# 3.5-inch hot-swap drive tray

## Who needs it and why
Data-centre technicians change failed drives while the server runs. They need a tray that carries one 3.5-inch SAS or SATA drive and plugs it into the backplane.

## Volume
- 200,000 a year.

## What it must fit
- Drive: SFF-8301, 101.6 ±0.25 x 147 x 26.1 mm, up to 0.8 kg, held by 6-32 UNC screws in its side holes. Screws enter 2.4 to 3.6 mm.
- Bay: plain walls 56.2 mm right and 53.9 mm left of the drive's centre line. Clear height is 27.5 to 28 mm, up to a roof or the next tray.
- With the drive plugged in, the bay's front edge is 35.5 mm ahead of the drive's front face.
- The left wall has two slots that start 2 mm behind that edge, at heights of -0.5 to 3 and 23 to 26.5 mm from the tray's underside.
- Two backplane LEDs, 53 mm right of centre, 8.6 and 15.8 mm up, 149.5 ±0.5 mm behind the drive's front face. Both must show at the front.

## Use
- Swap from the aisle by hand, without tools; the tray locks when home.
- The connector takes up to 60 N to plug or unplug. The tray draws itself in over the last 5 mm and backs out by at least 6 mm.
- Hand force: 30 N at most to plug in, 10 N at most to release.

## Limits
- Empty mass: 200 g at most.
- Stands out 20 mm at most from the bay's edge when locked.
- Flat label areas: 15 x 20 mm in front, 20 x 100 mm underneath.

## Environment and safety
- Up to 60 °C around the drive.
- The drive gives off 10 W; front-to-rear air may warm by 15 °C.
- The drive is earthed to the bay before its connector touches.
- Against radio leakage, electrical contact with the bay along the top and both sides, at most 12 mm apart.
- Plastics to UL 94 V-0.

---

## 1.4 mm of height for everything under the drive
The bay is 27.5 mm high at its tightest and the drive is 26.1 mm. That leaves 1.4 mm for the floor, the seat and any distortion. A moulded floor 1.2 mm thick would use nearly all of it, and it would not earth the drive. Two side walls without a floor would save height, but an empty tray would then be two long arms with nothing to hold them 102 mm apart.

I choose a channel of 0.8 mm galvanised steel. The drive's lower edges rest on the foot of the bends, 0.9 mm up, so its top is at 27.0 mm.

The screws then become the problem. The walls stand 102.2 mm apart to admit a 101.85 mm drive, so on a nominal drive each screw would pull its wall in by 0.3 mm. The floor bows down by about 0.3/6.85 x 102.2/4 = 1.1 mm, which makes 28.1 mm: too high for any bay. An embossed pad 0.175 mm high round each screw hole cuts the pull to 0.125 mm and the bow to about 0.47 mm. The total is 27.5 mm.

## Different room on the two sides
The walls' outer faces are 51.9 mm from the centre line. That leaves 4.3 mm to the bay on the right and 2.0 mm on the left. PC-ABS rails of 4.1 and 1.8 mm fill this with 0.2 mm of play a side, and keep the pan's walls off the bay's.

The LEDs are on the right, so the thicker rail also carries two clear polycarbonate light pipes, 2 mm across. The upper one runs straight. The lower one must rise 4.1 mm, because at its LED's height it would run through the drive screws' heads. An ordinary clear polycarbonate misses V-0, so the pipes are of a clear grade rated V-0 at their thickness, which may cost some light.

Each rail has three pegs staked into the wall. Over the 79 mm from the middle peg to the front one, a 40 °C rise makes the plastic outgrow the steel by about 58e-6 x 79 x 40 = 0.18 mm. The front peg therefore sits in a slot with 0.5 mm of room each way.

## 60 N at the connector, 30 N at the hand
A straight push fails, since it needs the full 60 N. A lever that folds down has about 25 mm of height to work in. With 12.4 mm from pivot to bay wall, that is 2:1. The hand's own push also reaches the connector, so it needs 60/(1 + 2) = 20 N before friction. A lever that swings sideways can be 65 mm long, which nearly halves that, and the slots in the left wall suit it.

It turns on an upright 3 mm steel pin, 12.4 mm inside the left wall. Two toes enter the slots and pry on their front edges. They engage at about 24 degrees and draw the tray in by 12.4 x tan 24° = 5.5 mm. The ratio runs from 4.4:1 to 5.2:1, so the hand needs at most 60/(1 + 4.4) = 11 N before friction, and the toes take the rest.

To unplug, a heel on the same hub pushes on the front edge of the bay's wall. At 45 degrees open the toes are inside the tray's width, and shoulders on the bezel stop the lever.

The lever is 30% glass-filled PBT. At 30 N on its tip, the 10.5 x 4.4 mm bar sees about 30 x 57/34 = 50 MPa. If one toe takes all 60 N, it sees about 15 MPa.

## A latch that opens with one finger
A snap tongue moulded on the lever would need no other piece. For 2.2 mm of overlap, a tongue 20 mm long and 2 mm thick strains by 1.5 x 2 x 2.2/20² = 1.7%, too much for repeated use in a glass-filled plastic.

A separate button slides sideways instead. Acetal would slide well but misses V-0, so the button is of a V-0 PBT. Its catch overlaps the lever's hook by 2.2 mm, and its stroke is 3.5 mm. The spring has 0.5 mm wire, is 5 mm across and has 10 coils, which gives about 0.6 N/mm: 2.3 N at rest and 3.6 N at release.

A torsion spring round the pivot pin then throws the lever out about 10 degrees, until the heel meets the bay's wall. The tip then stands some 11 mm further out, ready to grip. On closing, slanted faces push the button aside.

## Contact with the bay on three sides
Contact fingers cut from the pan would be 8³ = 512 times as stiff as the same fingers in 0.1 mm sheet. So the shield is a separate piece of 0.1 mm stainless spring steel 301. It has twelve fingers on top and two on each side.

The top crests are 28.4 mm high, so a roof flattens them by 0.4 to 0.9 mm. A flat land below meets the fingers of the tray underneath. That land stands 0.15 mm above the underside, so contact between trays is lighter, at 0.25 to 0.75 mm.

The side fingers reach 24 mm up on the right and 22.7 mm on the left, just under the upper slot in the bay's wall. If they ended at 21.5 mm, nearly 13 mm would lie open round each top corner, where 12 mm is allowed. Under a 28 mm roof the left corner has 5.7 mm along the roof, 5.3 mm down the wall and about 4 mm from front to back between the crests: √(11² + 4²) = 11.7 mm. The right one has √(6.8² + 9²) = 11.3 mm. The extra height makes the fingers press about 7% harder on the left and 13% on the right, at the same stress.

Ten watts at a 15 °C rise needs 10/(1.2 x 1005 x 15) = 0.55 l/s. The shield's 90 vents open about 1,200 mm², partly masked by ribs and the button. Slots in the pan's floor bare the drive's underside, except for a label patch 24 mm wide.

## Joining the front to the pan
The pan's front flange lies on an ear bent from each wall, so the front pulls on floor and walls together. Four 2.9 x 22 tapping screws pass from the rear through ear, flange, shield and finger support into the bezel. The left holes locate; the right ones are slots.

A tray held by its front carries 8 N about 80 mm away: 640/14.5 = 44 N, or 22 N on each of two screws. Unplugging adds the connector's 60 N at the pin, mostly on the left pair. That makes some 52 N a screw, or 1.3 MPa on 4.5 mm of thread.

The ribbed support under the fingers also closes the button in and stops the lever's inward swing.

## How 200,000 a year are made
Pan and shield come from progressive dies, which ask for one thickness each, reliefs at the corners and sensible bend radii. The plastic pieces are injection moulded, with draft and cored sections. Rails, support and light pipes need only open-and-shut moulds; the bezel and lever need slides. Springs are coiled, and the pin is cold headed and knurled.

Tapping screws, two 2 mm rivets and four wafer-head 6-32 x 4 drive screws are bought.

## Assembly from the front
1. Stake the left rail to the pan. Lay the pipes in the right rail and stake that, which traps them.
2. Pass the shield over the pipes and rivet it to flange and ears.
3. Into the bezel go the button, lever spring, lever, pivot pin, button spring and support.
4. Feed this front over the pipes, where funnels lead their tips into the windows, and drive the four screws from the rear.
5. Pack the drive screws loose.

## Check against the brief
The model doesn't yet have the one change that this list asks for before release: it still has the old pan.
- **Drive and screws:** screw entry met, 3.2 mm. The pads stand 102.2 - 2 x 0.175 = 101.85 mm apart, exactly the widest drive's width, so its fit isn't shown; the changed pan must leave room there for its own tolerance.
- **Bay width:** met, 0.2 mm a side.
- **Bay height:** a nominal drive's fit at 27.5 mm isn't shown; an estimated 27.47 mm leaves only 0.03 mm for the label underneath and the pan's tolerances. Missed with narrower drives, which bow the floor more; the narrowest needs about 27.9 mm. Before release the pan must change so that even the narrowest drive bows its floor by 0.5 mm at most, less that label and those tolerances, while the widest still leaves the rails their play. Higher pads alone can't do both; how the walls can yield at the screws without bending the floor has to be worked out.
- **Lights:** the gap to the LEDs is 0.7 to 1.7 mm. Brightness to be tested.
- **Travel:** met; 5.5 mm in, over 7 mm out.
- **Plugging force:** about 20 N with latch and friction; to be tested.
- **Release:** 3.6 N of spring, perhaps 6 N with friction; to be tested.
- **Locking, no tools:** met; the catch overlaps the hook by 2.2 mm, and a finger opens it.
- **Mass:** met, about 180 g.
- **Standing out:** met, 15 mm.
- **Labels:** met; 16.9 x 24 mm in front, 24 x 114 mm below.
- **60 °C:** the front pegs have room to slide, but between the two rear pegs each rail can't grow freely; to be tested.
- **Cooling:** to be tested in a server.
- **Earthing first:** met; the side fingers touch the bay's walls at least 14 mm before home.
- **Contact spacing:** met; 1.6 mm between neighbouring fingers along the top and each side, and 11.7 mm at most round the two top corners.
- **V-0:** every plastic is a V-0 grade, but a rating holds only down to a stated thickness. For thin places such as the bezel's 1 mm gussets, the grades' ratings have to be checked before release. The PBT button's sliding has to be tested.

Two more weak spots remain. At full opening the heel overlaps the bay's wall by only 1.2 mm, or 1.0 mm with the tray pushed to the right; whether it can slip off there has to be worked out before release. The fingers' stress, estimated at just under 600 MPa, has to be proved by a test for permanent set.

design.py (build123d, millimetres) builds the pieces and their assembly, and ends with product, the parts list, where each made piece names the folder of its shop programs. Its other words: bodies: what moves as one, the first standing still; joins: how the copies of a body hold; joints: a tree, each at 0 in the pose drawn; after: joints that move first; holds_by: the pair that keeps a setting, or hand, or load; flexible: thin and springy; stops: copies that meet at the end of a range; springs: their two ends; order: each copy with the way it comes from, and how far; show: about six seconds of the product at work; set: formed after fitting; beside: lies by the product; part_of: the larger machine; carries: the load of its use; yearly: how many are made in a year; spec: the ratings, loads, sizes and flows of such a product; aside: pushed off its place meanwhile; tools: tool points with their payload.

FILE: design.py
"""3.5-inch hot-swap drive tray. x runs across, y rearward from the drive's front face, z up from the underside."""
from math import atan, cos, degrees, pi, radians, sin, sqrt, tan

from build123d import *


DRAFT = 0.5  # the mouldings' inside corners are left sharp where a maker would round them
SLOPE = tan(radians(DRAFT))
PLAY = 0.2
CLEAR = 60  # a cut that runs this far across is clear of the tray
ON_BASE, HANGING = (Align.CENTER, Align.CENTER, Align.MIN), (Align.CENTER, Align.CENTER, Align.MAX)

# Drive, SFF-8301: 6-32 UNC side holes
DRIVE_W, DRIVE_W_TOL, DRIVE_L, DRIVE_HOLE_Z = 101.6, 0.25, 147, 6.35
SCREW_YS = (DRIVE_L - 28.5 - 101.6, DRIVE_L - 28.5)
SCREW_D, SCREW_L, SCREW_HEAD_D, SCREW_HEAD_H, SCREW_HOLE = 3.5, 4, 6, 1.2, 4
LOOSE_SCREWS = [(-100, 16, -20), (-93.5, 18.5, -150), (-87.5, 12.5, -30), (-81, 18, 15)]  # x, y, heading

# Pan
PAN_T, PAN_R, CORNER_R, DRIVE_GAP = 0.8, 0.65, 1, 0.3
PAN_IN = DRIVE_W / 2 + DRIVE_GAP
PAN_OUT = PAN_IN + PAN_T
DRIVE_SEAT = PAN_T + PAN_R - sqrt(PAN_R**2 - (PAN_R - DRIVE_GAP) ** 2)  # a square-edged drive lies on the foot of the bends
SCREW_Z = DRIVE_SEAT + DRIVE_HOLE_Z
PAD_D, PAD_H = 6.4, PAN_IN - (DRIVE_W + DRIVE_W_TOL) / 2  # the widest drive just passes between the pads
FLANGE_Y, FLANGE_X, FLANGE_H, FLANGE_WINDOW_Z = -8, PAN_IN - PAN_R, 23.6, (3.4, 21.4)
EAR_Y, EAR_X, EAR_Z = FLANGE_Y + PAN_T, 43, (2.2, FLANGE_H)
WALL_FRONT, WALL_FOOT = -4, 13  # each wall runs on to its ear
WALL_Y, WALL_H, NOSE_Y, NOSE_Z, FLOOR_REAR = 11, 24.8, 146, (10.8, 22.6), 143
WALL_EDGE = [(WALL_FRONT, FLANGE_H, 0), (WALL_Y, WALL_FOOT, 1), (WALL_Y, WALL_H, 4), (102, WALL_H, 10), (115, NOSE_Z[1], 10),
             (NOSE_Y, NOSE_Z[1], 5), (NOSE_Y, NOSE_Z[0], 1), (FLOOR_REAR, NOSE_Z[0], 1)]  # y, z, corner radius
SLOT_W, SLOT_L, SLOT_PITCH, SLOT_COLUMNS = 4.8, 21, 7.3, 13
ROW_FIRST, ROW_PITCH, ROWS = 14, 23.8, 5
END_ROW_Y, END_ROW_L, SHORT_L, PATCH_COLUMNS = 130.5, 15, 11.5, 3
BEND_SLOT_YS, BEND_SLOT_L, BEND_SLOT_X, BEND_SLOT_Z = (61, 106), 7, 49, 2.8
TAB_X, TAB_W, TAB_L, TAB_R = 42, 6, 2.2, 1.5

# Rails and light pipes. The bay's side walls stand PLAY off the rails
RIGHT_RAIL_T, LEFT_RAIL_T, RAIL_WALL, RAIL_FRONT, RAIL_DRAFT, CORE_DRAFT = 4.1, 1.8, 1.6, EAR_Y, 3, 1
RIGHT_Z, LEFT_Z = (1.2, 20), (3, 21.5)
RAIL_END, PIPE_END, LEFT_END = 149.5, 148.3, 143.5
RIGHT_TIP = [(FLOOR_REAR, RIGHT_Z[0]), (RAIL_END, 3), (RAIL_END, 5), (PIPE_END, 5.6), (PIPE_END, 11), (RAIL_END, 11.5), (RAIL_END, 13),
             (PIPE_END, 13.5), (PIPE_END, 17.2), (RAIL_END, 17.4), (RAIL_END, 18.4), (FLOOR_REAR, RIGHT_Z[1])]
LEFT_TIP = [(137, LEFT_Z[0]), (LEFT_END, 5), (LEFT_END, 19), (141, LEFT_Z[1])]
LEAD_L, RIGHT_LEAD, LEFT_LEAD = 5, 1.3, 0.9  # the tips' sideways lead-in
SHOULDER_Y, SHOULDER_Z = (FLOOR_REAR + PLAY / 2, 147), (2.5, 7.3)
NOTCH_R, NOTCH_MOUTH, NOTCH_CROWN = 3.3, 8.5, 6.6
RAIL_POCKETS = [(0.4, 11.2, 7.2), (23, 48, 10.2), (49.2, 74.2, 10.2), (79.8, 95, 10.2), (96.2, 112.4, 10.2),
                (124.4, 141, 6.4)]  # from, to, and the top under the light pipes
FLUSH_PEGS, PEG_D, PEG_HOLE, PEG_HEAD = [(77, SCREW_Z), (140, 18.4)], 2.8, 3, 4.1
FRONT_PEG, PEG_SLOT_L, PEG_CAP_D, PEG_CAP_H = (-2.4, 12.3), 3.8, 4.4, 0.7  # the slot lets the rail grow with heat
PIPE_D, PIPE_X, PIPE_TIP = 2, 53, -41
WINDOW_ZS, WINDOW_D = (8.6, 15.8), 3.4
PIPES = [(WINDOW_ZS[0], 4.1, -5.5, -1), (WINDOW_ZS[1], 0, 70, 1)]  # height at the ends, rise between them, the lug's y and side
PIPE_BENDS, PIPE_BEND_R, PIPE_LUG = (-4, 11, 125, 140), 15, (3, 0.9, 1.4)

# Bezel
HEIGHT, FACE_Y, BACK_Y, LIP_T = 26, -41.5, -21, 1.5
MID = HEIGHT / 2
BEZEL_X, SIDE_X, SIDE_Z, DECK_X, DECK_Z = (-48.3, 56.3), 55.5, (2, 21.8), (50, 51.8), 24.3
POCKET_X, POCKET_Z = (-29.5, 48.6), (2, 22.6)
GRID_Y, GRID_X, GRID_AT, GRID_HOLE, GRID_PITCH = (-35, -33.5), 39.8, (44.1, 14), (2.6, 3), (3.6, 4.2)
GUSSETS, GUSSET_X, GUSSET_T, RAMP_Y, BLOCK_Y = 8, -16.5, 1, (-39.7, -35.5), -23.5
HUB_GAP, RIM_W, DIVIDER_X, DIVIDER_T = 0.7, 3, -12, 2
PIPE_ROOM, FACE_T, FUNNEL_D, FUNNEL_L = (50.6, 54.2, 2.5, 20.5), 2.8, 4.2, 1.2
WEB_X, WEB_Y, LUG_R, LUG_T, SHOULDER_U, PIN_GRIP, STOP_L = -51, -23, 4.6, 3.4, (-8.8, -5), 0.02, 2.8
CRADLE_ZS, CRADLE_T, CRADLE_W = (9.6, 14.4), 1.4, 8.4

# The front's fastening: four screws from the pan into the bezel, and two rivets that tie and earth the shield
BOSS_X, BOSS_ZS, BOSS_R, BOSS_Y, PILOT_D, PILOT_LS = 47.2, (5.4, 19.9), 2.8, -31, 2.3, (9, 11.5)
LEFT_BOSSES, RIGHT_BOSSES = ([(side * BOSS_X, z) for z in BOSS_ZS] for side in (-1, 1))
BOSSES = LEFT_BOSSES + RIGHT_BOSSES
TAPPING, TAPPING_POINT = (2.9, 22, 5.5, 2.4), 2.3  # shank, length, head and its height
CLOSE_HOLE, SLOT_PLAY, FREE_HOLE, RIVET_HOLE = 3.1, 0.25, 3.4, 2.2
RIVET_D, RIVET_HEAD_D, RIVET_HEAD_H, RIVET_Z = 2, 3.5, 1.2, sum(BOSS_ZS) / 2
RIVETS = [(side * (EAR_X + FLANGE_X) / 2, RIVET_Z) for side in (-1, 1)]
FLANGE_WINDOWS = [(-EAR_X, DIVIDER_X - DIVIDER_T / 2), (DIVIDER_X + DIVIDER_T / 2, EAR_X)]

# Lever, about its pivot
PIVOT = Vector(-41.5, -33.5)
HUB_AT = PIVOT + (0, 0, MID)
HUB_R, HUB_TILT, HUB_FACE, HUB_LEFT, HUB_WALL, CHEEK_T = 8.5, 7, 7.6, 12.6, 2.6, 2.5
LABEL_U, LABEL_H, LABEL_DEPTH = (1 - HUB_LEFT, 5.3), 24, 0.35
TOE = [(-13.9, 2.8), (-14.5, 0.2), (-11.6, 0.2), (-8.6, -1.6)]
HEEL = [(-9.2, HUB_WALL - HUB_FACE), (-HUB_LEFT, -6), (-HUB_LEFT, -HUB_FACE)]
BAR_FRONT, BAR_TIP = [(5, -7.9), (33, -15.2), (62.8, -16.8)], [(63.1, -14.6), (64.9, -14.2)]
BAR_REAR, BAR_EDGE_R = [(51.5, -13), (31, -10.5), (5, -3.2)], 0.7
HOOK_CORE = [(53, -15.1, 0.6), (61.3, -15.1, 1), (62.1, -4.5, 0.6), (59.1, -11.6, 6)]
SEAT = [(2.6, HUB_WALL - HUB_FACE), (7.5, -0.6)]
BAR_H, BLEND, OPEN, OVERTRAVEL = 10.5, 5.5, 45, 0.5
HOOK_R, HOOK_T, BARB_R, HOOK_END, GATE_W = 63.5, 4, 66, 8.5, 3
PIN_D, PIN_L, PIN_POINT, PIN_HEAD_D, PIN_HEAD_H, PIN_PLAY, RECESS_D, RECESS_H = 3, 24.7, 0.6, 4.8, 1, 0.3, 5.2, 1.4
COIL_WIRE, COIL_R, COIL_PITCH, COIL_TURNS, COIL_PRELOAD = 0.9, 2.4, 1.15, 10, 75
LEG_ANGLES = (45, 8)  # on the bezel, on the lever

# Button
BUTTON_X, BUTTON_H, STROKE = (25, 39.5), 13, 3.5
CAP_Y, CAP_H = -39.3, 11.8
CATCH_X, CATCH_LAND = PIVOT.X + HOOK_R + 0.3, 0.7
BUTTON_FACE = [(BUTTON_X[0], -42.4), (31, -42.2), (37.6, -44.8)]
HEAD_Y, CATCH_Y, BUTTON_REAR = -37.5, GRID_Y[1] + PLAY, -28.3
NECK_X, RUNNER_X, SEAT_X, CORE_Y, BUTTON_WALL = GRID_X - STROKE, (20.3, 40.6), 31.4, -40.5, 1.6
SPRING_D, SPRING_WIRE, SPRING_COILS, SPRING_FREE = 5, 0.5, 10, 21
SPRING_Y, SPRING_L = CATCH_Y + (SPRING_D + PLAY) / 2, POCKET_X[1] - SEAT_X

# Shield and its support
SHIELD_T, SHIELD_R = 0.1, 0.6
SHIELD_Y = FLANGE_Y - SHIELD_T / 2
FINGERS, FINGER_PITCH, SLIT, FINGER_X = 12, 8.6, 1.6, 2.6
SLIT_Z, PANEL_Z = 22.8, (1.6, 25)
# Folds along the middle of the strip: y, then z or x, then the inside radius
# The top and right fingers' crests are kept low, so that the bay flattens them by 1 at most
TOP_FOLD = [(SHIELD_Y, MID, 0), (SHIELD_Y, 26.4, 2 * SHIELD_R), (-12.3, 28.8, 4), (-19.4, 25.9, SHIELD_R), (-19.7, 25, 0)]
RIGHT_FOLD = [(SHIELD_Y, 0, 0), (SHIELD_Y, 55.7, SHIELD_R), (-21.5, 57.2, 1.5), (-24.6, 56, 0)]
LEFT_FOLD = [(SHIELD_Y, 0, 0), (SHIELD_Y, -52.8, SHIELD_R), (-16.5, -55, 1.5), (-19.8, -51.9, 0)]
LAND_FOLD = [(SHIELD_Y, MID, 0), (SHIELD_Y, PLAY, SHIELD_R), (-19, PLAY, SHIELD_R), (-20.4, 1.1, 0)]  # its edge is turned in
RIGHT_FINGER_Z, LEFT_FINGER_Z, SIDE_SLIT_Y = (1.6, 24), (LEFT_Z[0], 22.7), -12.5  # the left ones end under the bay's upper slot
PANEL_X = (-PAN_OUT, 54.6)
VENT, VENT_PITCH, VENT_COUNT, VENT_AT = (4.2, 3.3, 0.6), (4.6, 3.7), (18, 5), (1.8, 12.4)
SUPPORT_X, SUPPORT_Z, SUPPORT_WALL = (-51, 55.2), (1.3, 23.5), 1.8
SUPPORT_RIBS = (-EAR_X - SUPPORT_WALL / 2, DIVIDER_X, 19.5, 34, EAR_X + SUPPORT_WALL / 2)
DOWEL_AT, DOWEL_D = (SUPPORT_RIBS[0], RIVET_Z), 2.4


def across(y):
    """The plane across the tray at y, facing the front."""
    return Plane.XZ.offset(-y)


def along(x):
    """The plane along the tray at x, facing right."""
    return Plane.YZ.offset(x)


def facing_rear(places, y):
    """A plane at each (x, z) on y, facing the rear."""
    return [Plane((x, y, z), z_dir=(0, 1, 0)) for x, z in places]


def block(x0, x1, z0, z1, root, end, mode=Mode.ADD):
    """A drafted block from y = root, where its sizes hold, to y = end: plastic narrows that way, a hollow widens."""
    wide, long, high = x1 - x0, abs(end - root), z1 - z0
    lean = long * SLOPE * (-1 if mode == Mode.SUBTRACT else 1)
    with Locations(Location(((x0 + x1) / 2, root, (z0 + z1) / 2), (0, 0, 0 if end > root else 180))):
        return Wedge(wide, long, high, lean, lean, wide - lean, high - lean, align=(Align.CENTER, Align.MIN, Align.CENTER), mode=mode)


def span(u0, u1, v0, v1, radius=0, mode=Mode.ADD):
    """A rectangle by its limits."""
    with Locations(((u0 + u1) / 2, (v0 + v1) / 2)):
        return RectangleRounded(u1 - u0, v1 - v0, radius, mode=mode) if radius else Rectangle(u1 - u0, v1 - v0, mode=mode)


def rounded(corners):
    """A closed outline through (u, v, corner radius)."""
    with BuildSketch(mode=Mode.PRIVATE) as outline:
        with BuildLine():
            Polyline([corner[:2] for corner in corners], close=True)
        make_face()
        for u, v, radius in corners:
            if radius:
                fillet(outline.vertices().sort_by_distance((u, v, 0))[0], radius)
    return outline.sketch


def folded(fold, thickness):
    """The section of a strip whose middle runs through (u, v, inside radius)."""
    with BuildSketch(mode=Mode.PRIVATE) as section:
        with BuildLine():
            FilletPolyline([point[:2] for point in fold], radius=[point[2] + thickness / 2 for point in fold[1:-1]])
        trace(line_width=thickness)
    return section.sketch


def polar(radius, angle):
    return Vector(radius, 0).rotate(Axis.Z, angle)


def floor_slots():
    """x, y and length of each slot; the middle columns leave a patch for the label."""
    slots = []
    for column in range(-(SLOT_COLUMNS // 2), SLOT_COLUMNS // 2 + 1):
        x, rows = column * SLOT_PITCH, [ROW_FIRST + row * ROW_PITCH for row in range(ROWS)]
        if abs(column) <= PATCH_COLUMNS // 2:
            slots.append((x, rows[-1] + (SLOT_L - SHORT_L) / 2, SHORT_L))
        else:
            slots += [(x, y, SLOT_L) for y in rows]
        slots.append((x, END_ROW_Y, END_ROW_L))
    return slots


def make_pan():
    half = PAN_T / 2
    wall = PAN_IN + half
    with BuildPart() as pan:
        with BuildSketch(across(WALL_FRONT)):
            add(folded([(-wall, HEIGHT, 0), (-wall, half, PAN_R), (wall, half, PAN_R), (wall, HEIGHT, 0)], PAN_T))
        extrude(amount=WALL_FRONT - DRIVE_L)
        with BuildSketch(along(0)):
            add(rounded([(WALL_FRONT, 0, 0), *WALL_EDGE, (FLOOR_REAR, 0, 0)]))
        extrude(amount=PAN_OUT, both=True, mode=Mode.INTERSECT)
        # The front flange backs the shield, and is closed onto an ear of each wall
        with BuildPart() as flange:
            with BuildSketch(along(0)):
                add(folded([(WALL_FRONT, half, 0), (FLANGE_Y + half, half, PAN_R), (FLANGE_Y + half, FLANGE_H, 0)], PAN_T))
            extrude(amount=FLANGE_X, both=True)
            fillet(flange.edges().filter_by(Axis.Y).group_by(Axis.Z)[-1], CORNER_R)
            with BuildSketch(across(FLANGE_Y)):
                for window in FLANGE_WINDOWS:
                    span(*window, *FLANGE_WINDOW_Z, CORNER_R)
                # The left screws locate the front; the right ones stand in slots
                with Locations(*LEFT_BOSSES):
                    Circle(CLOSE_HOLE / 2)
                with Locations(*RIGHT_BOSSES):
                    SlotOverall(CLOSE_HOLE + 2 * SLOT_PLAY, CLOSE_HOLE)
            extrude(amount=-PAN_T, mode=Mode.SUBTRACT)
        with BuildPart() as ears:
            with BuildSketch(Plane.XY.offset(EAR_Z[0])):
                add(folded([(wall, WALL_FRONT, 0), (wall, EAR_Y + half, PAN_R), (EAR_X, EAR_Y + half, 0)], PAN_T))
            extrude(amount=EAR_Z[1] - EAR_Z[0])
            fillet(ears.edges().filter_by(Axis.Y).group_by(Axis.X)[0], CORNER_R)
            with Locations(*facing_rear(BOSSES, EAR_Y + PAN_T)):
                Hole(FREE_HOLE / 2)
            mirror(about=Plane.YZ)
        with Locations(*facing_rear(RIVETS, EAR_Y)):
            Hole(RIVET_HOLE / 2, PAN_T)
        with BuildSketch():
            with Locations((-TAB_X, FLOOR_REAR), (TAB_X, FLOOR_REAR)):
                RectangleRounded(TAB_W, 2 * TAB_L, TAB_R)
        extrude(amount=PAN_T)
        with BuildSketch():
            for y in BEND_SLOT_YS:
                span(BEND_SLOT_X, CLEAR, y - BEND_SLOT_L / 2, y + BEND_SLOT_L / 2, CORNER_R)
            mirror(about=Plane.YZ)
            for x, y, length in floor_slots():
                with Locations((x, y)):
                    SlotOverall(length, SLOT_W, rotation=90)
        extrude(amount=PAN_T + PAN_R, mode=Mode.SUBTRACT)
        # The drive's screws tighten on embossed pads, so that they draw the walls in less and the floor stays clear of the next drive
        for x, mode in ((PAN_IN, Mode.ADD), (PAN_OUT, Mode.SUBTRACT)):
            with Locations(*[Plane((side * x, y, SCREW_Z), z_dir=(-side, 0, 0)) for side in (-1, 1) for y in SCREW_YS]):
                Cone(PAD_D / 2 + PAD_H, PAD_D / 2, PAD_H, align=ON_BASE, mode=mode)
        # The slots in the bends run a little way up the walls; holes for the drive's screws and the rails' pegs
        with BuildSketch(along(0)):
            for y in BEND_SLOT_YS:
                span(y - BEND_SLOT_L / 2, y + BEND_SLOT_L / 2, PAN_T, BEND_SLOT_Z, 0.9)
            with Locations(*[(y, SCREW_Z) for y in SCREW_YS]):
                Circle(SCREW_HOLE / 2)
            with Locations(FRONT_PEG):
                SlotOverall(PEG_SLOT_L, PEG_HOLE)
        extrude(amount=PAN_OUT, both=True, mode=Mode.SUBTRACT)
        with Locations(*[Plane((side * PAN_IN, *peg), z_dir=(-side, 0, 0)) for side in (-1, 1) for peg in FLUSH_PEGS]):
            CounterSinkHole(PEG_HOLE / 2, PEG_HEAD / 2, PAN_T, 90)
    return pan.part


def pipe_path(z, rise):
    """The middle line of a light pipe in (y, z); the lower one rises over the drive's screws."""
    with BuildLine(mode=Mode.PRIVATE) as path:
        if rise:
            FilletPolyline((PIPE_TIP, z), *zip(PIPE_BENDS, (z, z + rise, z + rise, z)), (PIPE_END, z), radius=PIPE_BEND_R)
        else:
            Line((PIPE_TIP, z), (PIPE_END, z))
    return path.wire()


def pipe_lug(z, y, side, play=0):
    """The lug that locates a light pipe in the rail. It points away from the other pipe."""
    with BuildSketch(mode=Mode.PRIVATE) as lug:
        span(y - play / 2, y + PIPE_LUG[0] + play / 2, *sorted((z + PLAY, z + side * (PIPE_D / 2 + PIPE_LUG[1] + 3 * play))))
    return lug.sketch


def light_pipe(z, rise, lug_y, side):
    path = along(0) * pipe_path(z, rise)
    with BuildPart() as pipe:
        with BuildSketch(across(PIPE_TIP)):
            with Locations((0, z)):
                Circle(PIPE_D / 2)
        sweep(path=path)
        chamfer(pipe.faces().sort_by(Axis.Y)[0].edges(), 0.4)
        with BuildSketch(along(0)):
            add(pipe_lug(z, lug_y, side))
        extrude(amount=PIPE_LUG[2] / 2, both=True)
    return pipe.part


def make_lower_light_pipe():
    return light_pipe(*PIPES[0])


def make_upper_light_pipe():
    return light_pipe(*PIPES[1])


def rail_body(thickness, zs, tip, lead):
    """The outside of a rail, with its inner face on x = 0, notches for the heads of the drive's screws and a tapered tip."""
    end = max(y for y, z in tip)
    with BuildPart() as part:
        with BuildSketch(along(0)):
            Polygon((RAIL_FRONT, zs[0]), *tip, (RAIL_FRONT, zs[1]), align=None)
            for y in SCREW_YS:
                mouth = [(y + side * NOTCH_MOUTH / 2, zs[0], 0) for side in (-1, 1)]
                crown = [(y + side * NOTCH_CROWN / 2, SCREW_Z + NOTCH_R, NOTCH_R) for side in (1, -1)]
                add(rounded(mouth + crown), mode=Mode.SUBTRACT)
        extrude(amount=thickness)
        draft(part.faces().filter_by(Axis.X, reverse=True), along(0), RAIL_DRAFT)
        chamfer(part.faces().sort_by(Axis.X)[-1].edges().sort_by(Axis.Y)[0], thickness / 4)
        with BuildSketch():
            Polygon((thickness, end - LEAD_L), (thickness, end), (thickness - lead, end), align=None)
        extrude(amount=HEIGHT, mode=Mode.SUBTRACT)
    return part.part

def rail_pegs(staked):
    """Two pegs are heat-staked flush into countersinks, and the front one over a slot ahead of the drive."""
    sink = (PEG_HEAD - PEG_HOLE) / 2
    with BuildPart() as part:
        flush = Cone(PEG_HOLE / 2, PEG_HEAD / 2, sink, align=ON_BASE, mode=Mode.PRIVATE)
        cap = Cylinder(PEG_CAP_D / 2, PEG_CAP_H, align=ON_BASE, mode=Mode.PRIVATE)
        for pegs, shank, head in ((FLUSH_PEGS, PAN_T - sink, flush), ([FRONT_PEG], PAN_T, cap)):
            with Locations(*[Plane((0, *peg), z_dir=(-1, 0, 0)) for peg in pegs]):
                Cylinder(PEG_D / 2, shank + (0 if staked else head.volume / (pi * PEG_D**2 / 4)), align=ON_BASE)
                if staked:
                    add(Pos(Z=shank) * head)
    return part.part


def make_right_rail(staked=True):
    with BuildPart() as rail:
        add(rail_body(RIGHT_RAIL_T, RIGHT_Z, RIGHT_TIP, RIGHT_LEAD))
        with BuildSketch(along(0)):
            for y0, y1, top in RAIL_POCKETS:
                span(y0, y1, RIGHT_Z[0] + RAIL_WALL, top, 1)
            for z, rise, lug_y, side in PIPES:
                trace(pipe_path(z, rise), PIPE_D + PLAY)
                add(pipe_lug(z, lug_y, side, PLAY))
        extrude(amount=PIPE_D + PLAY, taper=CORE_DRAFT, mode=Mode.SUBTRACT)
        # A knock on the tip goes through this shoulder into the wall's rear edge
        with BuildSketch(along(0)):
            span(*SHOULDER_Y, *SHOULDER_Z)
        extrude(amount=-PAN_T, taper=CORE_DRAFT)
        add(rail_pegs(staked))
    return rail.part

def make_left_rail(staked=True):
    with BuildPart() as rail:
        add(rail_body(LEFT_RAIL_T, LEFT_Z, LEFT_TIP, LEFT_LEAD))
        add(rail_pegs(staked))
    return rail.part.mirror(Plane.YZ)


def hub_room(radius):
    """The plan of the bezel's cut-out round the hub. Its rear edge clears the open lever's toe."""
    toe = Vector(TOE[0]).rotate(Axis.Z, -OPEN - 1)
    with BuildSketch(mode=Mode.PRIVATE) as room:
        with BuildLine():
            arc = CenterArc((0, 0), radius, 10, 62)
            beyond = toe + (toe - arc @ 1)
            front = arc @ 0 + polar(15, -80)
            Polyline(arc @ 1, beyond, (beyond.X, front.Y), front, arc @ 0)
        make_face()
    return room.sketch.moved(Location(PIVOT))


def make_bezel():
    cheek = CHEEK_T + PLAY
    with BuildPart() as bezel:
        block(*BEZEL_X, 0, HEIGHT, BACK_Y, FACE_Y)
        chamfer(bezel.faces().sort_by(Axis.Y)[0].edges(), 0.3)
        # The side steps in behind the lip
        with BuildSketch(across(FACE_Y + LIP_T)):
            Polygon((SIDE_X - SIDE_Z[0], 0), (CLEAR, 0), (CLEAR, HEIGHT), (DECK_X[0], HEIGHT), (DECK_X[0], DECK_Z), (DECK_X[1], DECK_Z),
                    (SIDE_X, SIDE_Z[1]), (SIDE_X, SIDE_Z[0]), align=None)
        extrude(amount=FACE_Y, mode=Mode.SUBTRACT)
        # Sunken deck, with gussets behind the lip and notched blocks in front of the fingers
        with BuildPart(mode=Mode.SUBTRACT):
            with BuildSketch(along(PIVOT.X)):
                Polygon((RAMP_Y[0], HEIGHT), (RAMP_Y[1], DECK_Z), (BLOCK_Y, DECK_Z), (BLOCK_Y, HEIGHT), align=None)
            extrude(amount=SIDE_X - PIVOT.X)
            with BuildSketch(Plane.XY.offset(DECK_Z)):
                with Locations(*[(GUSSET_X + n * FINGER_PITCH, BLOCK_Y) for n in range(-1, GUSSETS)]):
                    Rectangle(SLIT, 6)
            extrude(amount=HEIGHT - DECK_Z)
            with BuildSketch(Plane.XY.offset(DECK_Z)):
                add(hub_room(HUB_R + HUB_GAP + RIM_W))
                with Locations(*[(GUSSET_X + n * FINGER_PITCH, sum(RAMP_Y) / 2) for n in range(GUSSETS)]):
                    Rectangle(GUSSET_T, RAMP_Y[1] - RAMP_Y[0])
            extrude(amount=HEIGHT - DECK_Z, mode=Mode.SUBTRACT)
        # Room for the hub, the pocket behind the lever, and the rooms behind it
        extrude(hub_room(HUB_R + HUB_GAP), HEIGHT, dir=(0, 0, 1), mode=Mode.SUBTRACT)
        block(-CLEAR, POCKET_X[0] - LIP_T, cheek + 0.5, POCKET_Z[1], WEB_Y, FACE_Y, Mode.SUBTRACT)
        block(PIVOT.X, POCKET_X[1], *POCKET_Z, GRID_Y[1], FACE_Y, Mode.SUBTRACT)
        block(POCKET_X[0], DIVIDER_X - DIVIDER_T / 2, *POCKET_Z, GRID_Y[1], BACK_Y, Mode.SUBTRACT)
        block(DIVIDER_X + DIVIDER_T / 2, POCKET_X[1], *POCKET_Z, GRID_Y[1], BACK_Y, Mode.SUBTRACT)
        block(*PIPE_ROOM, FACE_Y + FACE_T, BACK_Y, Mode.SUBTRACT)
        with Locations(*[Plane((PIPE_X, FACE_Y, z), z_dir=(0, -1, 0)) for z in WINDOW_ZS]):
            CounterSinkHole((PIPE_D + PLAY) / 2, WINDOW_D / 2, FACE_T, 70)
        # Funnels lead the pipes' tips into the windows
        with BuildPart(mode=Mode.SUBTRACT):
            with Locations(*facing_rear([(PIPE_X, z) for z in WINDOW_ZS], FACE_Y + FACE_T - FUNNEL_L)):
                Cone((PIPE_D + PLAY) / 2, FUNNEL_D / 2, FUNNEL_L, align=ON_BASE)
            block(*PIPE_ROOM, FACE_Y + FACE_T, FACE_Y, Mode.INTERSECT)
        # The wall in which the button runs, with the vent grid; behind it, the button's left stops and its spring's seat
        stop = RUNNER_X[0] - BUTTON_WALL
        with BuildSketch(across(GRID_Y[1])):
            span(stop, POCKET_X[1] + 1, POCKET_Z[0] - 1, POCKET_Z[1] + 1)
            span(stop, GRID_X, MID - BUTTON_H / 2 - PLAY, MID + BUTTON_H / 2 + PLAY, mode=Mode.SUBTRACT)
            with Locations(GRID_AT):
                with GridLocations(*GRID_PITCH, 2, 3):
                    Rectangle(*GRID_HOLE, mode=Mode.SUBTRACT)
        extrude(amount=GRID_Y[1] - GRID_Y[0])
        with BuildSketch(across(GRID_Y[1])):
            span(stop, RUNNER_X[0], POCKET_Z[0] - 1, MID - BUTTON_H / 2 - PLAY)
            span(stop, RUNNER_X[0], MID + BUTTON_H / 2 + PLAY, POCKET_Z[1] + 1)
            span(POCKET_X[1] - 1.2, POCKET_X[1] + 1, BOSS_ZS[0], MID - SPRING_D / 2 - PLAY)
            span(POCKET_X[1] - 1.2, POCKET_X[1] + 1, MID + SPRING_D / 2 + PLAY, BOSS_ZS[1])
        extrude(amount=-STOP_L)
        # Screw bosses in the pocket's right corners
        for z0, z1 in ((POCKET_Z[0] - 1, BOSS_ZS[0] + BOSS_R), (BOSS_ZS[1] - BOSS_R, POCKET_Z[1] + 1)):
            block(BOSS_X - BOSS_R, POCKET_X[1] + 1, z0, z1, GRID_Y[1], BACK_Y)
        # Two pivot lugs on a web, with the left screw bosses; the open lever's face plate stops on their shoulders
        with BuildPart():
            block(WEB_X - 1, POCKET_X[0] - 1, cheek, HEIGHT - cheek, BACK_Y, WEB_Y)
            for z in (cheek, HEIGHT - cheek - LUG_T):
                block(WEB_X - 1, POCKET_X[0] - 1, z, z + LUG_T, BACK_Y, FACE_Y)
            for z0, z1 in ((cheek + 1, BOSS_ZS[0] + BOSS_R), (BOSS_ZS[1] - BOSS_R, HEIGHT - cheek - 1)):
                block(WEB_X - 1, BOSS_R - BOSS_X, z0, z1, BACK_Y, BOSS_Y)
            with BuildSketch(Plane(PIVOT)):
                with BuildLine():
                    arc = CenterArc((0, 0), LUG_R, 215, 90)
                    rear = BACK_Y - PIVOT.Y
                    shoulder = [on_hub(u, HUB_WALL - HUB_FACE).rotate(Axis.Z, -OPEN) for u in SHOULDER_U]
                    Polyline(arc @ 1, (HUB_R + 0.5, 0.2), (HUB_R + 3, 0.2), (HUB_R + 3, rear), (WEB_X - PIVOT.X, rear), *shoulder, arc @ 0)
                make_face()
                Circle((PIN_D - PIN_GRIP) / 2, mode=Mode.SUBTRACT)
            extrude(amount=HEIGHT, mode=Mode.INTERSECT)
        # Two cradles hold the lever spring's coil on the axis, and the upper bore has a lead-in for the pin
        with BuildPart():
            for z in CRADLE_ZS:
                block(PIVOT.X - CRADLE_W / 2, PIVOT.X + CRADLE_W / 2, z, z + CRADLE_T, WEB_Y, PIVOT.Y)
            with Locations(PIVOT):
                Hole(COIL_R + COIL_WIRE / 2 + PLAY, HEIGHT)
        with Locations(PIVOT + (0, 0, HEIGHT - cheek)):
            CounterSinkHole((PIN_D - PIN_GRIP) / 2, PIN_D / 2 + PIN_POINT, LUG_T)
        # The screws' cored pilot holes, and the hole for the support's dowel
        for places, depth in zip((LEFT_BOSSES, RIGHT_BOSSES), PILOT_LS):
            with Locations(*facing_rear(places, BACK_Y)):
                Cone(PILOT_D / 2 - depth * SLOPE, PILOT_D / 2, depth, align=HANGING, mode=Mode.SUBTRACT)
                Cone(0, FREE_HOLE / 2, FREE_HOLE / 2, align=HANGING, mode=Mode.SUBTRACT)
        with Locations(*facing_rear([DOWEL_AT], BACK_Y)):
            Hole((DOWEL_D + PLAY) / 2, BACK_Y - WEB_Y)
    return bezel.part


def make_finger_support():
    rear, (low, high), half, ribs = FLANGE_Y - SHIELD_T, SUPPORT_Z, SUPPORT_WALL / 2, SUPPORT_RIBS
    with BuildPart() as support:
        block(*SUPPORT_X, low, high, BACK_Y, rear)
        chamfer(support.edges().filter_by(lambda edge: edge.length > 10 and BACK_Y + 1 < edge.center().Y < rear - 1), 1.8)
        for left, right in zip(ribs, ribs[1:]):
            block(left + half, right - half, low + SUPPORT_WALL, high - SUPPORT_WALL, BACK_Y, rear, Mode.SUBTRACT)
        # Both ends are cored between the screws' sleeves, where the rivets' heads lie; the light pipes pass at the right
        for left, right in ((SUPPORT_X[0] + 1.3, ribs[0] - half), (ribs[-1] + half, PIPE_X)):
            block(left, right, BOSS_ZS[0] + BOSS_R, BOSS_ZS[1] - BOSS_R, BACK_Y, rear, Mode.SUBTRACT)
        block(BOSS_X + BOSS_R + PLAY, SUPPORT_X[1] - 1.3, low + 2.3, high - 2.3, BACK_Y, rear, Mode.SUBTRACT)
        block(PIPE_X, CLEAR, WINDOW_ZS[0] - WINDOW_D / 2, WINDOW_ZS[1] + WINDOW_D / 2, BACK_Y, rear, Mode.SUBTRACT)
        with Locations(*facing_rear(BOSSES, BACK_Y)):
            Cone(FREE_HOLE / 2 - (rear - BACK_Y) * SLOPE, FREE_HOLE / 2, rear - BACK_Y, align=ON_BASE, mode=Mode.SUBTRACT)
        # A dowel at the left and two shelves at the right locate it in the bezel; the shelves back the button's runners from end to end
        with Locations(*facing_rear([DOWEL_AT], WEB_Y)):
            Cone(DOWEL_D / 2 - PLAY, DOWEL_D / 2, BACK_Y - WEB_Y, align=ON_BASE)
        for z in (POCKET_Z[0] + PLAY, POCKET_Z[1] - PLAY - BUTTON_WALL):
            block(RUNNER_X[0] + 0.5, BOSS_X - BOSS_R - 0.3, z, z + BUTTON_WALL, BACK_Y, CATCH_Y + BUTTON_WALL + PLAY)
        # One rib stops the lever's hook, on both sides of its gate; two keep the button's spring in place
        for z0, z1 in ((MID - BAR_H / 2, MID - GATE_W / 2 - 0.5), (MID + GATE_W / 2 + 0.5, MID + BAR_H / 2)):
            block(ribs[2] - half, ribs[2] + half, z0, z1, BACK_Y, PIVOT.Y + HOOK_END + HOOK_R * sin(radians(OVERTRAVEL)))
        for x in ribs[3:]:
            block(x - half, x + half, MID - SPRING_D / 2 - 1, MID + SPRING_D / 2 + 1, BACK_Y, BUTTON_REAR + 0.3)
    return support.part


def shield_holes():
    """x, z and diameter of the holes for the screws, the rivets and the light pipes."""
    pipes = [(PIPE_X, z) for z in WINDOW_ZS]
    return [(*at, diameter) for places, diameter in ((BOSSES, FREE_HOLE), (RIVETS, RIVET_HOLE), (pipes, PIPE_D + 4 * PLAY)) for at in places]


def make_shield():
    with BuildPart() as shield:
        with BuildSketch(along(FINGER_X)):
            add(folded(TOP_FOLD, SHIELD_T))
            add(folded(LAND_FOLD, SHIELD_T))
        extrude(amount=(FINGERS * FINGER_PITCH - SLIT) / 2, both=True)
        with BuildSketch(across(FLANGE_Y)):
            span(*PANEL_X, PANEL_Z[0], PANEL_Z[1])
        extrude(amount=SHIELD_T)
        for fold, (low, high) in ((RIGHT_FOLD, RIGHT_FINGER_Z), (LEFT_FOLD, LEFT_FINGER_Z)):
            with BuildSketch(Plane.XY.offset(low)):
                add(folded([(x, y, radius) for y, x, radius in fold], SHIELD_T))
            extrude(amount=high - low)
            with Locations((fold[2][1], SIDE_SLIT_Y, (low + high) / 2)):
                Box(10, 15, SLIT, align=(Align.CENTER, Align.MAX, Align.CENTER), mode=Mode.SUBTRACT)
        with BuildSketch(across(FLANGE_Y)):
            with Locations((FINGER_X, SLIT_Z + 5)):
                with GridLocations(FINGER_PITCH, 0, FINGERS - 1, 1):
                    SlotOverall(10, SLIT, rotation=90)
        extrude(amount=15, mode=Mode.SUBTRACT)
        with BuildSketch(across(FLANGE_Y)):
            with Locations(VENT_AT):
                with GridLocations(*VENT_PITCH, *VENT_COUNT):
                    RectangleRounded(*VENT)
            for x, z, diameter in shield_holes():
                with Locations((x, z)):
                    Circle(diameter / 2)
        extrude(amount=SHIELD_T, mode=Mode.SUBTRACT)
    return shield.part


def on_hub(u, v):
    """A point u along the hub's face and v behind the pivot."""
    return Vector(u, v).rotate(Axis.Z, -HUB_TILT)


def fork_room():
    """What is open between the hub's cheeks. Its slanted corner roots the bar and seats the spring's leg."""
    with BuildPart() as room:
        with BuildSketch():
            corners = [(-20, SEAT[0][1]), *SEAT, (HUB_R + 1.5, SEAT[1][1]), (HUB_R + 1.5, 30), (-25, 30)]
            Polygon([on_hub(*corner) for corner in corners], align=None)
        extrude(amount=MID, both=True)
        block(-30, 30, CHEEK_T - MID - PLAY, MID - CHEEK_T + PLAY, 32, -HUB_R, Mode.INTERSECT)
    return room.part


def make_lever():
    """Its origin is on the pivot at half height."""
    face = Plane(on_hub(0, -HUB_FACE), x_dir=on_hub(1, 0), z_dir=on_hub(0, -1))
    with BuildPart() as lever:
        # The bowed bar ends in a hook, whose barb lies behind the button's catch
        with BuildSketch():
            with BuildLine():
                ThreePointArc(BAR_FRONT)
                hook = Polyline(BAR_FRONT[-1], *BAR_TIP, (HOOK_R, -6.5), (HOOK_R, 2 * PLAY), (BARB_R, 2 * PLAY), (BARB_R, 1.2),
                                (HOOK_R - 1.6, HOOK_END), (HOOK_R - HOOK_T, HOOK_END), (HOOK_R - HOOK_T, -4))
                RadiusArc(hook @ 1, BAR_REAR[0], 9)
                ThreePointArc(BAR_REAR)
                Line(BAR_REAR[-1], BAR_FRONT[0])
            make_face()
        extrude(amount=BAR_H / 2 + BLEND, taper=2 * DRAFT)
        with BuildSketch(face):
            span(HUB_R - 1.2, 2 * BARB_R, BAR_H / 2, HEIGHT, BLEND + 0.5)
        extrude(amount=HEIGHT, both=True, mode=Mode.SUBTRACT)
        fillet(lever.edges().filter_by(lambda edge: edge.bounding_box().min.Z > BAR_H / 2 - 0.01 and 15 < edge.center().X < 40), BAR_EDGE_R)
        with BuildSketch(Plane.XY.offset(BAR_H / 2)):
            add(rounded(HOOK_CORE))
        extrude(amount=-BAR_H / 2, taper=2 * DRAFT, mode=Mode.SUBTRACT)
        # The hub: the heel pushes off the front edge of the bay's left wall, and the two toes pull on slots in that wall
        with BuildPart() as hub:
            with BuildSketch() as plan:
                with BuildLine():
                    arc = CenterArc((0, 0), HUB_R, -HUB_TILT, 120)
                    Polyline(arc @ 1, *TOE, *[on_hub(*corner) for corner in HEEL], on_hub(HUB_R, -HUB_FACE), arc @ 0)
                make_face()
                fillet(plan.vertices().sort_by_distance(on_hub(HUB_R, -HUB_FACE))[0], 1.5)
                fillet([plan.vertices().sort_by_distance(corner)[0] for corner in (*TOE, on_hub(*HEEL[1]))], 0.6)
            extrude(amount=MID)
            draft(hub.faces().filter_by(Plane.XY, reverse=True), Plane.XY, DRAFT)
        mirror(about=Plane.XY)
        add(fork_room(), mode=Mode.SUBTRACT)
        # Sunken panel for the drive's label
        with BuildSketch(face):
            span(*LABEL_U, -LABEL_H / 2, LABEL_H / 2, 0.6)
        extrude(amount=-LABEL_DEPTH, mode=Mode.SUBTRACT)
        with Locations((0, 0, MID)):
            CounterBoreHole((PIN_D + PIN_PLAY) / 2, RECESS_D / 2, RECESS_H, HEIGHT)
    return lever.part


def make_button():
    left, low, high = BUTTON_X[0], MID - BUTTON_H / 2, MID + BUTTON_H / 2
    with BuildPart() as button:
        block(left - 5, BUTTON_X[1] + 5, low, high, CATCH_Y, CAP_Y)
        block(left - 5, BUTTON_X[1] + 5, MID - CAP_H / 2, MID + CAP_H / 2, CAP_Y, FACE_Y - 5)
        # The plan: dished face, neck, and the catch with its lead-in
        with BuildSketch() as plan:
            with BuildLine():
                ThreePointArc(BUTTON_FACE)
                Polyline(BUTTON_FACE[-1], (BUTTON_X[1], HEAD_Y), (NECK_X + 0.05, HEAD_Y), (NECK_X, CATCH_Y), (CATCH_X, CATCH_Y),
                         (CATCH_X, CATCH_Y - CATCH_LAND), (left, HEAD_Y - 1), BUTTON_FACE[0])
            make_face()
            fillet([plan.vertices().sort_by_distance(corner)[0] for corner in BUTTON_FACE[::2]], 1)
        extrude(amount=HEIGHT, mode=Mode.INTERSECT)
        fillet(button.edges().filter_by(lambda edge: edge.center().Y < CAP_Y - 0.5 and abs(edge.center().Z - MID) > 5), 0.5)
        block(left, NECK_X, low, high, CATCH_Y, BUTTON_REAR)
        with BuildSketch(across(CATCH_Y)):
            span(*RUNNER_X, POCKET_Z[0] + PLAY, POCKET_Z[1] - PLAY)
            for x0, x1 in ((RUNNER_X[0], left), (NECK_X, RUNNER_X[1])):
                span(x0, x1, low - 0.4, high + 0.4, mode=Mode.SUBTRACT)
        extrude(amount=-BUTTON_WALL)
        # Cored from behind; the spring goes through a slot to the middle rib
        for x0, x1 in ((left + BUTTON_WALL, SEAT_X - 1.4), (SEAT_X, NECK_X - BUTTON_WALL)):
            block(x0, x1, low + 2, high - 2, CORE_Y, BUTTON_REAR, Mode.SUBTRACT)
        block(SEAT_X + 1, NECK_X + 1, MID - SPRING_D / 2 - PLAY, MID + SPRING_D / 2 + PLAY, CATCH_Y, BUTTON_REAR, Mode.SUBTRACT)
    return button.part

def make_pivot_pin():
    """Its origin is under the head."""
    # The shank is drawn plain; its knurl, 3.2 over the crests, bites into the upper lug
    with BuildPart() as pin:
        Cylinder(PIN_HEAD_D / 2, PIN_HEAD_H, align=ON_BASE)
        fillet(pin.edges().sort_by(Axis.Z)[-1], 0.4)
        Cylinder(PIN_D / 2, PIN_L, align=HANGING)
        chamfer(pin.edges().sort_by(Axis.Z)[0], PIN_POINT)
    return pin.part


def coil_legs():
    """Tip and root of the lever spring's two legs, and the degrees that it is wound through."""
    (rear, front), wire = LEG_ANGLES, COIL_WIRE / 2
    wound = 360 * COIL_TURNS + 180 - (rear - front)
    rise = Vector(0, 0, COIL_PITCH * wound / 720)
    start, end = polar(COIL_R, rear + 90) - rise, polar(COIL_R, front - 90) + rise
    foot, crest = (on_hub(*corner) for corner in SEAT)
    seat = (crest - foot).normalized()
    lean = radians(seat.get_angle(polar(1, front)))
    first = (WEB_Y - PIVOT.Y - start.Y - wire * cos(radians(rear))) / sin(radians(rear))
    last = (foot.cross(seat).length - (COIL_R + wire) * cos(lean)) / sin(lean)
    return start + polar(first, rear), start, end, end + polar(last, front), wound


def make_lever_spring():
    tip, start, end, other_tip, wound = coil_legs()
    # The coil is drawn as a plain ring
    with BuildPart() as spring:
        with BuildSketch(Plane.XY.offset(start.Z - COIL_WIRE / 2)):
            Circle(COIL_R + COIL_WIRE / 2)
            Circle(COIL_R - COIL_WIRE / 2, mode=Mode.SUBTRACT)
        extrude(amount=end.Z - start.Z + COIL_WIRE)
        for root, toward in ((start, tip), (end, other_tip)):
            with Locations(Plane(root, z_dir=toward - root)):
                Cylinder(COIL_WIRE / 2 - 0.01, (toward - root).length, align=ON_BASE)
    return spring.part


def make_button_spring():
    # The coil is drawn as a plain tube of its fitted length
    with BuildPart() as spring:
        with BuildSketch():
            Circle(SPRING_D / 2)
            Circle(SPRING_D / 2 - SPRING_WIRE, mode=Mode.SUBTRACT)
        extrude(amount=SPRING_L)
    return spring.part


def cross_screw(diameter, length, head_d, head_h, point=0):
    # The thread is drawn plain, and the cross recess as two slots
    with BuildPart() as screw:
        Cylinder(head_d / 2, head_h, align=ON_BASE)
        fillet(screw.edges().sort_by(Axis.Z)[-1], head_h / 2)
        Cylinder(diameter / 2, length - point, align=HANGING)
        if point:
            with Locations((0, 0, -length)):
                Cone(0.3, diameter / 2, point, align=ON_BASE)
        with BuildSketch(Plane.XY.offset(head_h)):
            Rectangle(3, 0.8)
            Rectangle(0.8, 3)
        extrude(amount=-1.5, mode=Mode.SUBTRACT)
    return screw.part


def make_drive_screw():
    # Its head is a low one, which stays inside the left rail's face
    return cross_screw(SCREW_D, SCREW_L, SCREW_HEAD_D, SCREW_HEAD_H)

def make_bezel_screw():
    return cross_screw(*TAPPING, TAPPING_POINT)


def make_rivet():
    """As set, through ear, flange and shield."""
    grip = 2 * PAN_T + SHIELD_T
    with BuildPart() as rivet:
        with BuildSketch(Plane.XZ):
            Rectangle(RIVET_D, grip, align=(Align.CENTER, Align.MAX))
            for z, side in ((0, 1), (-grip, -1)):
                with BuildLine():
                    dome = ThreePointArc((-RIVET_HEAD_D / 2, z), (0, z + side * RIVET_HEAD_H), (RIVET_HEAD_D / 2, z))
                    Line(dome @ 0, dome @ 1)
                make_face()
            split(bisect_by=Plane.YZ)
        revolve(axis=Axis.Z)
    return rivet.part


def lying(x, y, heading):
    """The place of a screw that lies on the rim of its head and its tip."""
    tilt = atan((SCREW_HEAD_D - SCREW_D) / 2 / SCREW_L)
    return Pos(x, y, SCREW_HEAD_D / 2 * cos(tilt)) * Rot(Z=heading) * Rot(X=90 - degrees(tilt))


if __name__ == "__main__":
    screw, bezel_screw, rivet = make_drive_screw(), make_bezel_screw(), make_rivet()
    assembly = Compound(children=[
        Location() * make_pan(),  # Pan-1
        Pos(PAN_OUT, 0, 0) * make_right_rail(),  # Right rail-1
        Pos(-PAN_OUT, 0, 0) * make_left_rail(),  # Left rail-1
        Pos(PIPE_X, 0, 0) * make_lower_light_pipe(),  # Lower light pipe-1
        Pos(PIPE_X, 0, 0) * make_upper_light_pipe(),  # Upper light pipe-1
        Location() * make_bezel(),  # Bezel-1
        Location() * make_finger_support(),  # Finger support-1
        Location() * make_shield(),  # Shield-1
        Pos(HUB_AT) * make_lever(),  # Lever-1
        Pos(HUB_AT) * make_lever_spring(),  # Lever spring-1
        Pos(PIVOT.X, PIVOT.Y, HEIGHT - RECESS_H + PIN_PLAY) * make_pivot_pin(),  # Pivot pin-1
        Location() * make_button(),  # Button-1
        Pos(SEAT_X, SPRING_Y, MID) * Rot(Y=90) * make_button_spring(),  # Button spring-1
        *[place.location * bezel_screw for place in facing_rear(BOSSES, EAR_Y + PAN_T)],  # Bezel screw
        *[place.location * rivet for place in facing_rear(RIVETS, EAR_Y + PAN_T)],  # Rivet
        *[lying(*place) * screw for place in LOOSE_SCREWS],  # Drive screw
    ])

BLACK = "#1d1e26 plastic"
SCREWS = [f"Drive screw-{n + 1}" for n in range(len(LOOSE_SCREWS))]
BEZEL_SCREWS = [f"Bezel screw-{n + 1}" for n in range(len(BOSSES))]
FRONT, REAR = [0, -1, 0], [0, 1, 0]
product = {
    "name": "3.5-inch hot-swap drive tray",
    "yearly": 200000,
    "part_of": "server",
    "pieces": {
        "Pan": {"folder": "pan", "material": "galvanised steel DX51D", "finish": "zinc steel"},
        "Right rail": {"folder": "right_rail", "material": "PC-ABS V0", "finish": BLACK, "set": True},
        "Left rail": {"folder": "left_rail", "material": "PC-ABS V0", "finish": BLACK, "set": True},
        "Lower light pipe": {"folder": "lower_light_pipe", "material": "PC V0", "finish": "clear"},
        "Upper light pipe": {"folder": "upper_light_pipe", "material": "PC V0", "finish": "clear"},
        "Bezel": {"folder": "bezel", "material": "PC-ABS V0", "finish": BLACK},
        "Finger support": {"folder": "finger_support", "material": "PC-ABS V0", "finish": BLACK},
        "Shield": {"folder": "shield", "material": "stainless spring steel 301", "finish": "stainless steel", "flexible": True},
        "Lever": {"folder": "lever", "material": "PBT-GF30 V0", "finish": BLACK},
        "Lever spring": {"folder": "lever_spring", "material": "stainless spring steel 301", "finish": "stainless steel"},
        "Pivot pin": {"folder": "pivot_pin", "material": "cold-heading steel C10C", "finish": "blackened steel"},
        "Button": {"folder": "button", "material": "PBT V0", "finish": "#b81d40 plastic"},
        "Button spring": {"folder": "button_spring", "material": "stainless spring steel 301", "finish": "stainless steel"},
        "Bezel screw": {"bought": "TAPPING 2.9x22"},
        "Rivet": {"bought": "RIVET 2x1.7"},
        "Drive screw": {"bought": "wafer head screw 6-32 UNC x 4, head 6 x 1.2, cross recess", "material": "steel", "finish": "zinc steel",
                        "grams": 0.5, "threads": [{"male": True, "d": SCREW_D, "pitch": 0.794, "from": [0, 0, 0], "to": [0, 0, -SCREW_L]}]},
    },
    "bodies": {"frame": ["Pan-1"], "lever": ["Lever-1"], "button": ["Button-1"]},
    "joins": [["Right rail-1", "Pan-1", "stake"], ["Left rail-1", "Pan-1", "stake"], ["Pivot pin-1", "Bezel-1", "press"]],
    "joints": [
        {"name": "button", "type": "slide", "on": "frame", "moves": "button", "at": [NECK_X, CATCH_Y, MID], "axis": [1, 0, 0], "range": [0, STROKE]},
        # The button is pushed only to open; on closing, the hook cams it aside
        {"name": "lever", "type": "hinge", "on": "frame", "moves": "lever", "at": HUB_AT, "axis": [0, 0, -1], "range": [-OVERTRAVEL, OPEN],
         "after": {"button": STROKE}, "holds_by": ["Button-1", "Lever-1"]},
    ],
    "stops": [{"joint": "button", "at": 0, "between": ["Button-1", "Bezel-1"]},
              {"joint": "button", "at": STROKE, "between": ["Button-1", "Bezel-1"]},
              {"joint": "lever", "at": -OVERTRAVEL, "between": ["Lever-1", "Finger support-1"]},
              {"joint": "lever", "at": OPEN, "between": ["Lever-1", "Bezel-1"]}],
    "springs": [{"copy": "Button spring-1", "from": ["button", [SEAT_X, SPRING_Y, MID]], "to": ["frame", [SEAT_X + SPRING_L, SPRING_Y, MID]]},
                {"copy": "Lever spring-1", "from": ["frame", HUB_AT + coil_legs()[0]], "to": ["lever", HUB_AT + coil_legs()[3]]}],
    "order": [
        {"put": ["Pan-1"]},
        {"put": ["Left rail-1"], "from": [-1, 0, 0], "travel": 10},
        {"group": "lit rail", "steps": [{"put": ["Right rail-1"]},
                                        {"put": ["Lower light pipe-1"], "from": [-1, 0, 0], "travel": 10},
                                        {"put": ["Upper light pipe-1"], "from": [-1, 0, 0], "travel": 10}]},
        {"put": ["@lit rail"], "from": [1, 0, 0], "travel": 10},
        {"put": ["Shield-1"], "from": FRONT, "travel": 45},
        {"put": ["Rivet-1", "Rivet-2"], "from": FRONT, "travel": 45},
        {"group": "front", "steps": [{"put": ["Bezel-1"]},
                                     {"put": ["Button-1"], "from": REAR, "travel": 45},
                                     {"put": ["Lever spring-1"], "from": FRONT, "travel": 30},
                                     {"put": ["Lever-1"], "from": FRONT, "travel": 30, "aside": {"Button-1": [STROKE, 0, 0]}},
                                     {"put": ["Pivot pin-1"], "from": [0, 0, 1], "travel": 30},
                                     {"put": ["Button spring-1"], "from": REAR, "travel": 35},
                                     {"put": ["Finger support-1"], "from": REAR, "travel": 35}]},
        {"put": ["@front"], "from": FRONT, "travel": 45},
        {"put": BEZEL_SCREWS, "from": REAR, "travel": 30},
        {"put": SCREWS, "from": [0, 0, 1], "travel": 10},
    ],
    "beside": SCREWS,
    "show": [{"move": {"button": STROKE}, "seconds": 0.8}, {"move": {"lever": 15}, "seconds": 0.3}, {"move": {"button": 0}, "seconds": 0.4},
             {"move": {"lever": OPEN}, "seconds": 1.4}, {"move": {"lever": 12}, "seconds": 1.4},
             {"move": {"lever": 5, "button": 2.6}, "seconds": 0.6}, {"move": {"lever": 0}, "seconds": 0.5}, {"move": {"button": 0}, "seconds": 0.3}],
    "carries": [{"on": ["Pan-1"], "newtons": 8}],  # the drive
    "spec": {"grams": 180,
             # A hand on the lever, a finger on the button, and the cage on the upper toe as the drive's connector mates
             "loads": [{"joint": "lever", "newtons": 30}, {"joint": "button", "newtons": 20},
                       {"on": "Lever-1", "newtons": 60, "way": REAR, "at": PIVOT + TOE[1] + (1.5, 0, HEIGHT - CHEEK_T / 2)}],
             "mates": [["Pan-1", "drive 3.5 bay"]],
             "swap": {"pull": FRONT, "grip": "Lever-1", "release": "button", "tools": False},
             "air": {"in": FRONT, "watts": 10, "rise": 15}},  # the drive's heat
}
